**ISO-K DN160 flange viewport**

**Who needs it**
- Operators of vacuum chambers, who need to look into a process or point a camera at it through a standard port.

**What it is**
- A clamp flange with a glass window that closes one DN160 port. It can be set at any angle.

**Must fit (ISO 1609)**
- Flange 180 mm across and 12 mm thick, each within 0.1 mm.
- Centring ring with a 152.7 mm lip: recess wall 153 to 153.2 mm across, 4.5 mm deep.
- O-ring land from 153 to 180 mm, Ra 0.8 µm or finer.
- Claw groove in the back, 165 to 175 mm across, 2 mm deep.
- Rim groove for a 5 mm wire ring, centred 5 mm from the seal face.
- Nothing may stand beyond the seal face.

**Targets**
- Clear view at least 90 mm across, without visible distortion.
- No more than 20 mm from seal face to outermost point, to fit under camera brackets.
- No more than 2 kg, so that one gloved hand can hold it while the other sets the claws.

**Duty and environment**
- Atmospheric pressure outside against full vacuum inside, held continuously. No overpressure from inside.
- Chamber pressure down to 1e-9 mbar, with no trapped gas pockets open to the vacuum.
- Helium leak at most 1e-9 mbar l/s.
- Repeated bakes at 200 °C.
- Air, nitrogen and noble gases.

**Volume and making**
- 300 a year, in small lots.
- The maker is a vacuum-component firm with machining, sheet and forming work, welding, brazing, furnaces and leak testing. Outside suppliers cover castings, forgings, pressings, ceramics, optics, rubber and plating.

The designer's answer:

**What the air and the bake do**

The port fixes the flange's outside, so the real work is holding a pane of glass in it. One bar on a 110 mm circle gives 0.1 × π/4 × 110² = 950 N, always towards the vacuum. The window therefore needs firm support on that side only.

The bake is harder. Stainless steel grows by about 17 ppm/K and sealing glass by about 5. Over a 101.6 mm bore and a rise of 180 K, the steel gains about 0.22 mm on the diameter. Something between them has to give, and it must stay tight to 1e-9 mbar l/s.

**Clamp the glass or fuse it**

The first option is a loose pane between O-rings under a bolted ring. A scratched pane could then be changed. But helium soaks through rubber, which works against the leak limit. A steel clamp ring of 100 by 150 by 8 mm also adds about 0.6 kg and takes the viewport past 2 kg. I fuse the glass and accept that a damaged viewport is replaced whole.

Fusing glass straight into the steel flange loads the pane heavily on cooling. From an annealing temperature of about 510 °C, the steel shrinks 0.58% more than the glass. At about 64 GPa that squeezes the glass with 370 MPa or more if nothing gives, and any unevenness at the rim turns part of it into tension.

So a thin sleeve goes between them, in Kovar, the iron-nickel-cobalt alloy made for sealing to glass. The window is borosilicate sealing glass 7056, which expands with it at 5.15 ppm/K. Common 3.3 borosilicate is easier to buy, but its mismatch of 1.85 ppm/K over 490 K could put about 58 MPa into a fully restrained seal.

**A stepped sleeve that hides the seal**

A straight sleeve would work, but the view would then reach right up to the melted edge of the glass. I give the sleeve a step: a neck 101.45 mm outside, then a wide end 110 mm outside, all with a 0.5 mm wall. The neck leaves a clear view of 100.45 mm, and the seal lies more than 4 mm behind its edge. Seen straight on, the view passes only through the flat part of the pane.

The step also sits on the floor of a pocket in the flange, 5 mm above the seal face. That sets the height for welding and takes the air load there, which spares the weld. The flat contact is a ring from 104.8 to 105.8 mm across, about 165 mm², so it sees about 6 MPa.

The wall stands outside that ring, so the step bends. The load is 950 / (π × 109.5) = 2.8 N per mm of circumference and the lever is 1.85 mm. Taken as a simple strip, 6 × 2.8 × 1.85 / 0.5² gives about 120 MPa, well below the yield of the annealed alloy.

The pocket is 114.5 mm across and clears the sleeve by 2.25 mm all round. Between the bend and the glass, 4.9 mm of straight thin wall is free to flex in the bake.

**How thick the glass can be**

The pane is a disc of 110 by 7.5 mm. Treated as freely supported at the sleeve's mid-wall, its centre sees 1.2 × 0.1 × (54.75 / 7.5)² = 6.4 MPa. That is within the 7 MPa often used for annealed glass under steady load, but so close that it is the first thing to prove by test. A 6 mm pane would see 10 MPa, 3 MPa too much.

An 8 mm pane would see 5.6 MPa. With its vacuum face level with the flange's back, though, it would reach 20 mm and leave nothing for scatter in the melted rim. Sinking it 2 mm would cut the free wall from 4.9 to 2.9 mm. At 7.5 mm the pane tops out at 19.5 mm and keeps the free wall.

**Glass on both sides of the edge**

The sleeve's edge sinks 2.5 mm into the softened rim. Glass wets it on the inside and for about 1 mm on the outside, so no crevice is left at the vacuum face. The edge is rounded to 0.2 mm, because a sharp one would start a crack. The flame leaves the rim with a 3.75 mm radius and 111.5 mm across. All the glass lies above the flange's back, and its nearest approach to the steel is about 2.9 mm.

**A weld that traps no gas**

If the sleeve were welded on the air side, the narrow gap round its neck would open to the vacuum and leak gas for days. I weld on the vacuum side, so the gap opens to the air.

A 0.5 mm edge beside a solid flange would melt away before the steel did. A trench 1.5 mm wide and 3 mm deep therefore leaves a steel lip 0.5 mm thick next to the neck, and the two edges melt together without filler. The neck has 0.15 mm of play on the diameter, or 0.075 mm a side when centred. The bead lies 0.5 mm behind the seal face.

**The port side**

The bore is much smaller than the centring recess, so the recess becomes a groove from 140 to 153 mm; only its outer wall locates. The claw and rim grooves follow the standard. The flange is stainless steel 304L, whose low carbon suits welding.

**Making 300 a year**

Small lots don't pay for dies.

- **Flange:** a ring is laser-cut from 15 mm plate and turned all over, to 12 mm thick, which removes the cut skin. Seal land and weld bore are turned in one chucking. The face grooves and the trench are milled, so the groove floors keep 0.5 mm corner radii and the trench has a round bottom.
- **Sleeve:** turning it from solid would take about 1.1 kg of alloy for a 23 g piece. I spin a stepped cup from 0.8 mm sheet instead, starting from a blank of about 130 g. The bends have an inside radius of 1.6 mm, twice the sheet. Spinning scatters by some tenths of a millimetre, too much for the weld fit, so the outside is skimmed while the closed end still stiffens the cup. Then it is parted off.
- **Window:** bought as a polished disc. Only its rim is melted. The brief names no shop that fuses glass to metal, so one has to be found first.

**Order of assembly**

1. Clean, degas and oxidise the sleeve, so that glass will wet it.
2. Fuse the disc to the wide end, anneal, and check for strain in polarised light.
3. Pickle the inside of the sleeve and the neck's weld edge bright; the rest of the outside keeps its dark sealing oxide.
4. Lower the glazed sleeve into the flange from the air side until the step seats. The neck is then level with the lip.
5. Tack, then weld all round by micro-TIG, with a copper heat sink in the sleeve.
6. Leak-test with helium, clean and cap.

**Check against the brief**

- **Port interfaces:** met in the sizes drawn. The centring wall is drawn at its lower limit of 153 mm, so its tolerance may only run upwards. The finish of the seal land is to be measured. The flange is round and has no bolt holes, so it can be set at any angle.
- **Nothing beyond the seal face:** met; the weld lies 0.5 mm behind it.
- **Clear view of 90 mm:** met, at 100.45 mm. Distortion is to be tested, since the rim is melted close by.
- **Height of 20 mm:** met as drawn, at 19.5 mm, but missed with the guard described below in place. Without it, 0.5 mm is left for scatter in the melted rim, which is to be measured.
- **Mass of 2 kg:** met. The volumes give about 1.5 kg, and I state 1.6 kg as nominal. That leaves 0.4 kg for the guard.
- **Continuous atmospheric load:** to be tested. The glass works at about 6.4 MPa, within the usual 7 MPa, but the margin is thin and this is the design's main risk.
- **Repeated bakes at 200 °C:** to be tested. The materials bear it, but I expect the neck and lip to yield a little near the weld in the first bake. Later bakes should be elastic, which needs a cycling test. The 6.4 MPa in the glass counts the air load only. In a bake under vacuum the steel also pulls the rim outwards through the sleeve, which adds tension on the vacuum face, and just 0.6 MPa is left for it. That stress must be worked out before release; if the total passes 7 MPa, the sleeve has to be made more flexible.
- **1e-9 mbar and the leak limit:** to be tested on each piece. There is no rubber in the viewport and no gap behind the weld open to the vacuum.
- **Gases:** met for air, nitrogen and noble gases. Fluorine plasma would etch the glass.

Two more weak spots follow from my choices. The glass stands 7.5 mm proud of the back, where a dropped spanner can reach it. Broken under vacuum, it can throw splinters at whoever looks in, so it needs a clear, bakeable guard, which will stand above the 20 mm and may come off only where a camera bracket covers the glass. And the window can't be replaced on its own.

The need for a guard is missed: the model below has none. Polycarbonate would stop splinters but softens at about 150 °C. Toughened glass bears the bake but may itself break. The material, a fixing clear of the claws and vents against the inrush of air have to be worked out, then tried over a window broken under vacuum. The buyer must also accept the guard's height. I won't release the viewport for making until this is put right.

design.py (build123d, millimetres) builds the pieces and their assembly, and ends with product, the parts list, where each made piece names the folder of its shop programs. Its other words: bodies: what moves as one, the first standing still; joins: how the copies of a body hold; order: each copy with the way it comes from, and how far; part_of: the larger machine; yearly: how many are made in a year; spec: the ratings, loads, sizes and flows of such a product.

FILE: design.py
"""DN160 ISO-K viewport: a glass disc fused to a thin sleeve that is welded into a clamp flange."""
from build123d import *


# Flange, ISO 1609 ISO-K DN160. Heights count from the seal face, which lies on the floor.
FLANGE_D = 180
FLANGE_T = 12
CENTRING_OD = 153  # ISO 1609: takes the 152.7 lip of the centring ring
CENTRING_ID = 140
CENTRING_DEPTH = 4.5
CLAW_OD = 175  # ISO 1609: takes the claw clamps
CLAW_ID = 165
CLAW_DEPTH = 2
WIRE_R = 2.5  # ISO 1609: rim groove for the wire ring of a bolted collar
WIRE_Z = 5
CORNER_R = 0.5
EDGE_BREAK = 0.3
WELD_BORE = 101.6
WELD_Z = 0.5  # the bead lies under the face
BEAD_R = 0.4  # the arc rounds lip and neck into one bead
LIP_T = 0.5  # as thin as the sleeve, so that both melt together
RELIEF_R = 0.75  # the round-bottomed trench behind the lip
RELIEF_D = WELD_BORE + 2 * (LIP_T + RELIEF_R)
RELIEF_DEPTH = 3  # leaves the lip standing free under the bead
POCKET_D = 114.5  # keeps the flange clear of sleeve and glass
SEAT_Z = 5  # the pocket's floor carries the air load on the window

# Sleeve
WALL = 0.5
BEND_R = 1.6  # inside the bends of the step
PLAY = 0.15  # on the diameter; the weld bridges half a wall at most
NECK_D = WELD_BORE - PLAY
SLEEVE_D = 110
SLEEVE_H = 14.5
EDGE_R = 0.2  # a sharp edge would start a crack in the glass

# Window, as fused: its rim has flowed over the sleeve's edge and wets both sides
DISC_D = 110  # the plain disc that holds as much glass
GLASS_D = 111.5
GLASS_T = 7.5  # keeps the glass under 7 MPa with one atmosphere on it
GLASS_Z = FLANGE_T  # its vacuum face is level with the flange's back
RIM_R = GLASS_T / 2  # the flame rounds the rim
BURIED = SLEEVE_H - GLASS_Z  # depth of the sleeve's edge in the glass

# Face grooves: inside diameter, outside diameter, height of the face, height of the floor
CENTRING = (CENTRING_ID, CENTRING_OD, 0, CENTRING_DEPTH)
CLAW = (CLAW_ID, CLAW_OD, FLANGE_T, FLANGE_T - CLAW_DEPTH)


def band(inner_d, outer_d, z0, z1, mode=Mode.ADD):
    """Half section of a plain ring."""
    with Locations(((inner_d + outer_d) / 4, (z0 + z1) / 2)):
        Rectangle((outer_d - inner_d) / 2, abs(z1 - z0), mode=mode)


def corners(sketch, z, *diameters):
    """Corners of a half section at one height."""
    return [v for v in sketch.vertices() for d in diameters if abs(v.X - d / 2) + abs(v.Y - z) < 1e-3]


def make_flange():
    with BuildPart() as flange:
        with BuildSketch(Plane.XZ) as half:
            band(WELD_BORE, FLANGE_D, 0, FLANGE_T)
            band(WELD_BORE, POCKET_D, FLANGE_T, SEAT_Z, Mode.SUBTRACT)
            for groove in (CENTRING, CLAW):
                band(*groove, Mode.SUBTRACT)
            with Locations((FLANGE_D / 2, WIRE_Z)):
                Circle(WIRE_R, mode=Mode.SUBTRACT)
            band(WELD_BORE, RELIEF_D, 0, WELD_Z, Mode.SUBTRACT)
            with Locations((RELIEF_D / 2, 0)):
                SlotOverall(2 * RELIEF_DEPTH, 2 * RELIEF_R, rotation=90, mode=Mode.SUBTRACT)
            fillet(corners(half, WELD_Z, WELD_BORE + 2 * LIP_T), BEAD_R)
            for inner_d, outer_d, _, floor in (CENTRING, CLAW):
                fillet(corners(half, floor, inner_d, outer_d), CORNER_R)
            fillet(corners(half, SEAT_Z, POCKET_D), CORNER_R)
            chamfer(corners(half, SEAT_Z, WELD_BORE), BEND_R)  # clears the sleeve's bend
            chamfer(corners(half, 0, CENTRING_ID, CENTRING_OD, FLANGE_D), EDGE_BREAK)
            chamfer(corners(half, FLANGE_T, POCKET_D, CLAW_ID, CLAW_OD, FLANGE_D), EDGE_BREAK)
            fillet(corners(half, WIRE_Z - WIRE_R, FLANGE_D) + corners(half, WIRE_Z + WIRE_R, FLANGE_D), EDGE_BREAK)
        revolve(axis=Axis.Z)
    return flange.part


def make_sleeve():
    neck, wide = NECK_D / 2, SLEEVE_D / 2
    with BuildPart() as sleeve:
        with BuildSketch(Plane.XZ) as half:
            Polygon((neck, WELD_Z), (neck, SEAT_Z), (wide, SEAT_Z), (wide, SLEEVE_H), (wide - WALL, SLEEVE_H),
                    (wide - WALL, SEAT_Z + WALL), (neck - WALL, SEAT_Z + WALL), (neck - WALL, WELD_Z), align=None)
            fillet(corners(half, SEAT_Z, NECK_D) + corners(half, SEAT_Z + WALL, SLEEVE_D - 2 * WALL), BEND_R)
            fillet(corners(half, SEAT_Z, SLEEVE_D) + corners(half, SEAT_Z + WALL, NECK_D - 2 * WALL), BEND_R + WALL)
            fillet(corners(half, SLEEVE_H, SLEEVE_D, SLEEVE_D - 2 * WALL), EDGE_R)
            fillet(corners(half, WELD_Z, NECK_D - 2 * WALL), BEAD_R)
        revolve(axis=Axis.Z)
    return sleeve.part


def make_window():
    bore = SLEEVE_D - 2 * WALL
    with BuildPart() as window:
        with BuildSketch(Plane.XZ) as half:
            band(0, GLASS_D - 2 * RIM_R, 0, GLASS_T)
            with Locations((GLASS_D / 2 - RIM_R, RIM_R)):
                Circle(RIM_R)
            band(0, bore, 0, BURIED)  # the vacuum face runs flat up to the sleeve
            band(bore, SLEEVE_D, 0, BURIED, Mode.SUBTRACT)
            fillet(corners(half, BURIED, bore, SLEEVE_D), EDGE_R)
        revolve(axis=Axis.Z)
    return window.part


if __name__ == "__main__":
    flange, sleeve, window = make_flange(), make_sleeve(), make_window()
    assembly = Compound(children=[
        Location((0, 0, 0)) * flange,  # Flange-1
        Location((0, 0, 0)) * sleeve,  # Sleeve-1
        Location((0, 0, GLASS_Z)) * window,  # Window-1
    ])

product = {
    "name": "DN160 ISO-K viewport",
    "yearly": 300,
    "part_of": "vacuum chamber",
    "pieces": {
        "Flange": {"folder": "flange", "material": "stainless steel 304L", "finish": "stainless steel"},
        # Both finishes are bare Kovar: dark from the sealing oxide outside, pickled bright inside
        "Sleeve": {"folder": "sleeve", "material": "nickel alloy Kovar", "finish": "blackened steel", "inside": "stainless steel"},
        # This grade expands as Kovar does, by 5.15 ppm/K
        "Window": {"bought": f"polished disc of borosilicate sealing glass 7056, {DISC_D} x {GLASS_T}",
                   "material": "borosilicate sealing glass 7056", "finish": "clear", "grams": 163},
    },
    "bodies": {"viewport": ["Flange-1", "Sleeve-1", "Window-1"]},
    "joins": [
        # A matched glass-to-metal seal: the disc's rim is fused over the oxidised edge, and both are annealed together
        ["Window-1", "Sleeve-1", "weld"],
        # Micro-TIG edge weld all round on the vacuum side, without filler, over a copper heat sink
        ["Sleeve-1", "Flange-1", "weld"],
    ],
    "order": [
        {"group": "glazed sleeve", "steps": [
            {"put": ["Sleeve-1"]},
            {"put": ["Window-1"], "from": [0, 0, 1], "travel": 20},
        ]},
        {"put": ["Flange-1"]},
        {"put": ["@glazed sleeve"], "from": [0, 0, 1], "travel": 30},
    ],
    "spec": {
        "size": [FLANGE_D, FLANGE_D, GLASS_Z + GLASS_T],
        "grams": 1600,
        "mates": [["Flange-1", "ISO-K160 flange", [0, 0, 0], [0, 0, -1]]],
        "vacuum": ["Flange-1", "Sleeve-1", "Window-1"],
        "mbar": 1e-9,  # of the viewport itself; the port's O-ring may set a lower rating
        "bar": 1,  # from the air side only
        "bake_c": 200,
        "range_c": [-20, 200],
        "loads": [{"on": "Window-1", "newtons": 950, "way": [0, 0, -1]}],  # one atmosphere spread over the glass
    },
}
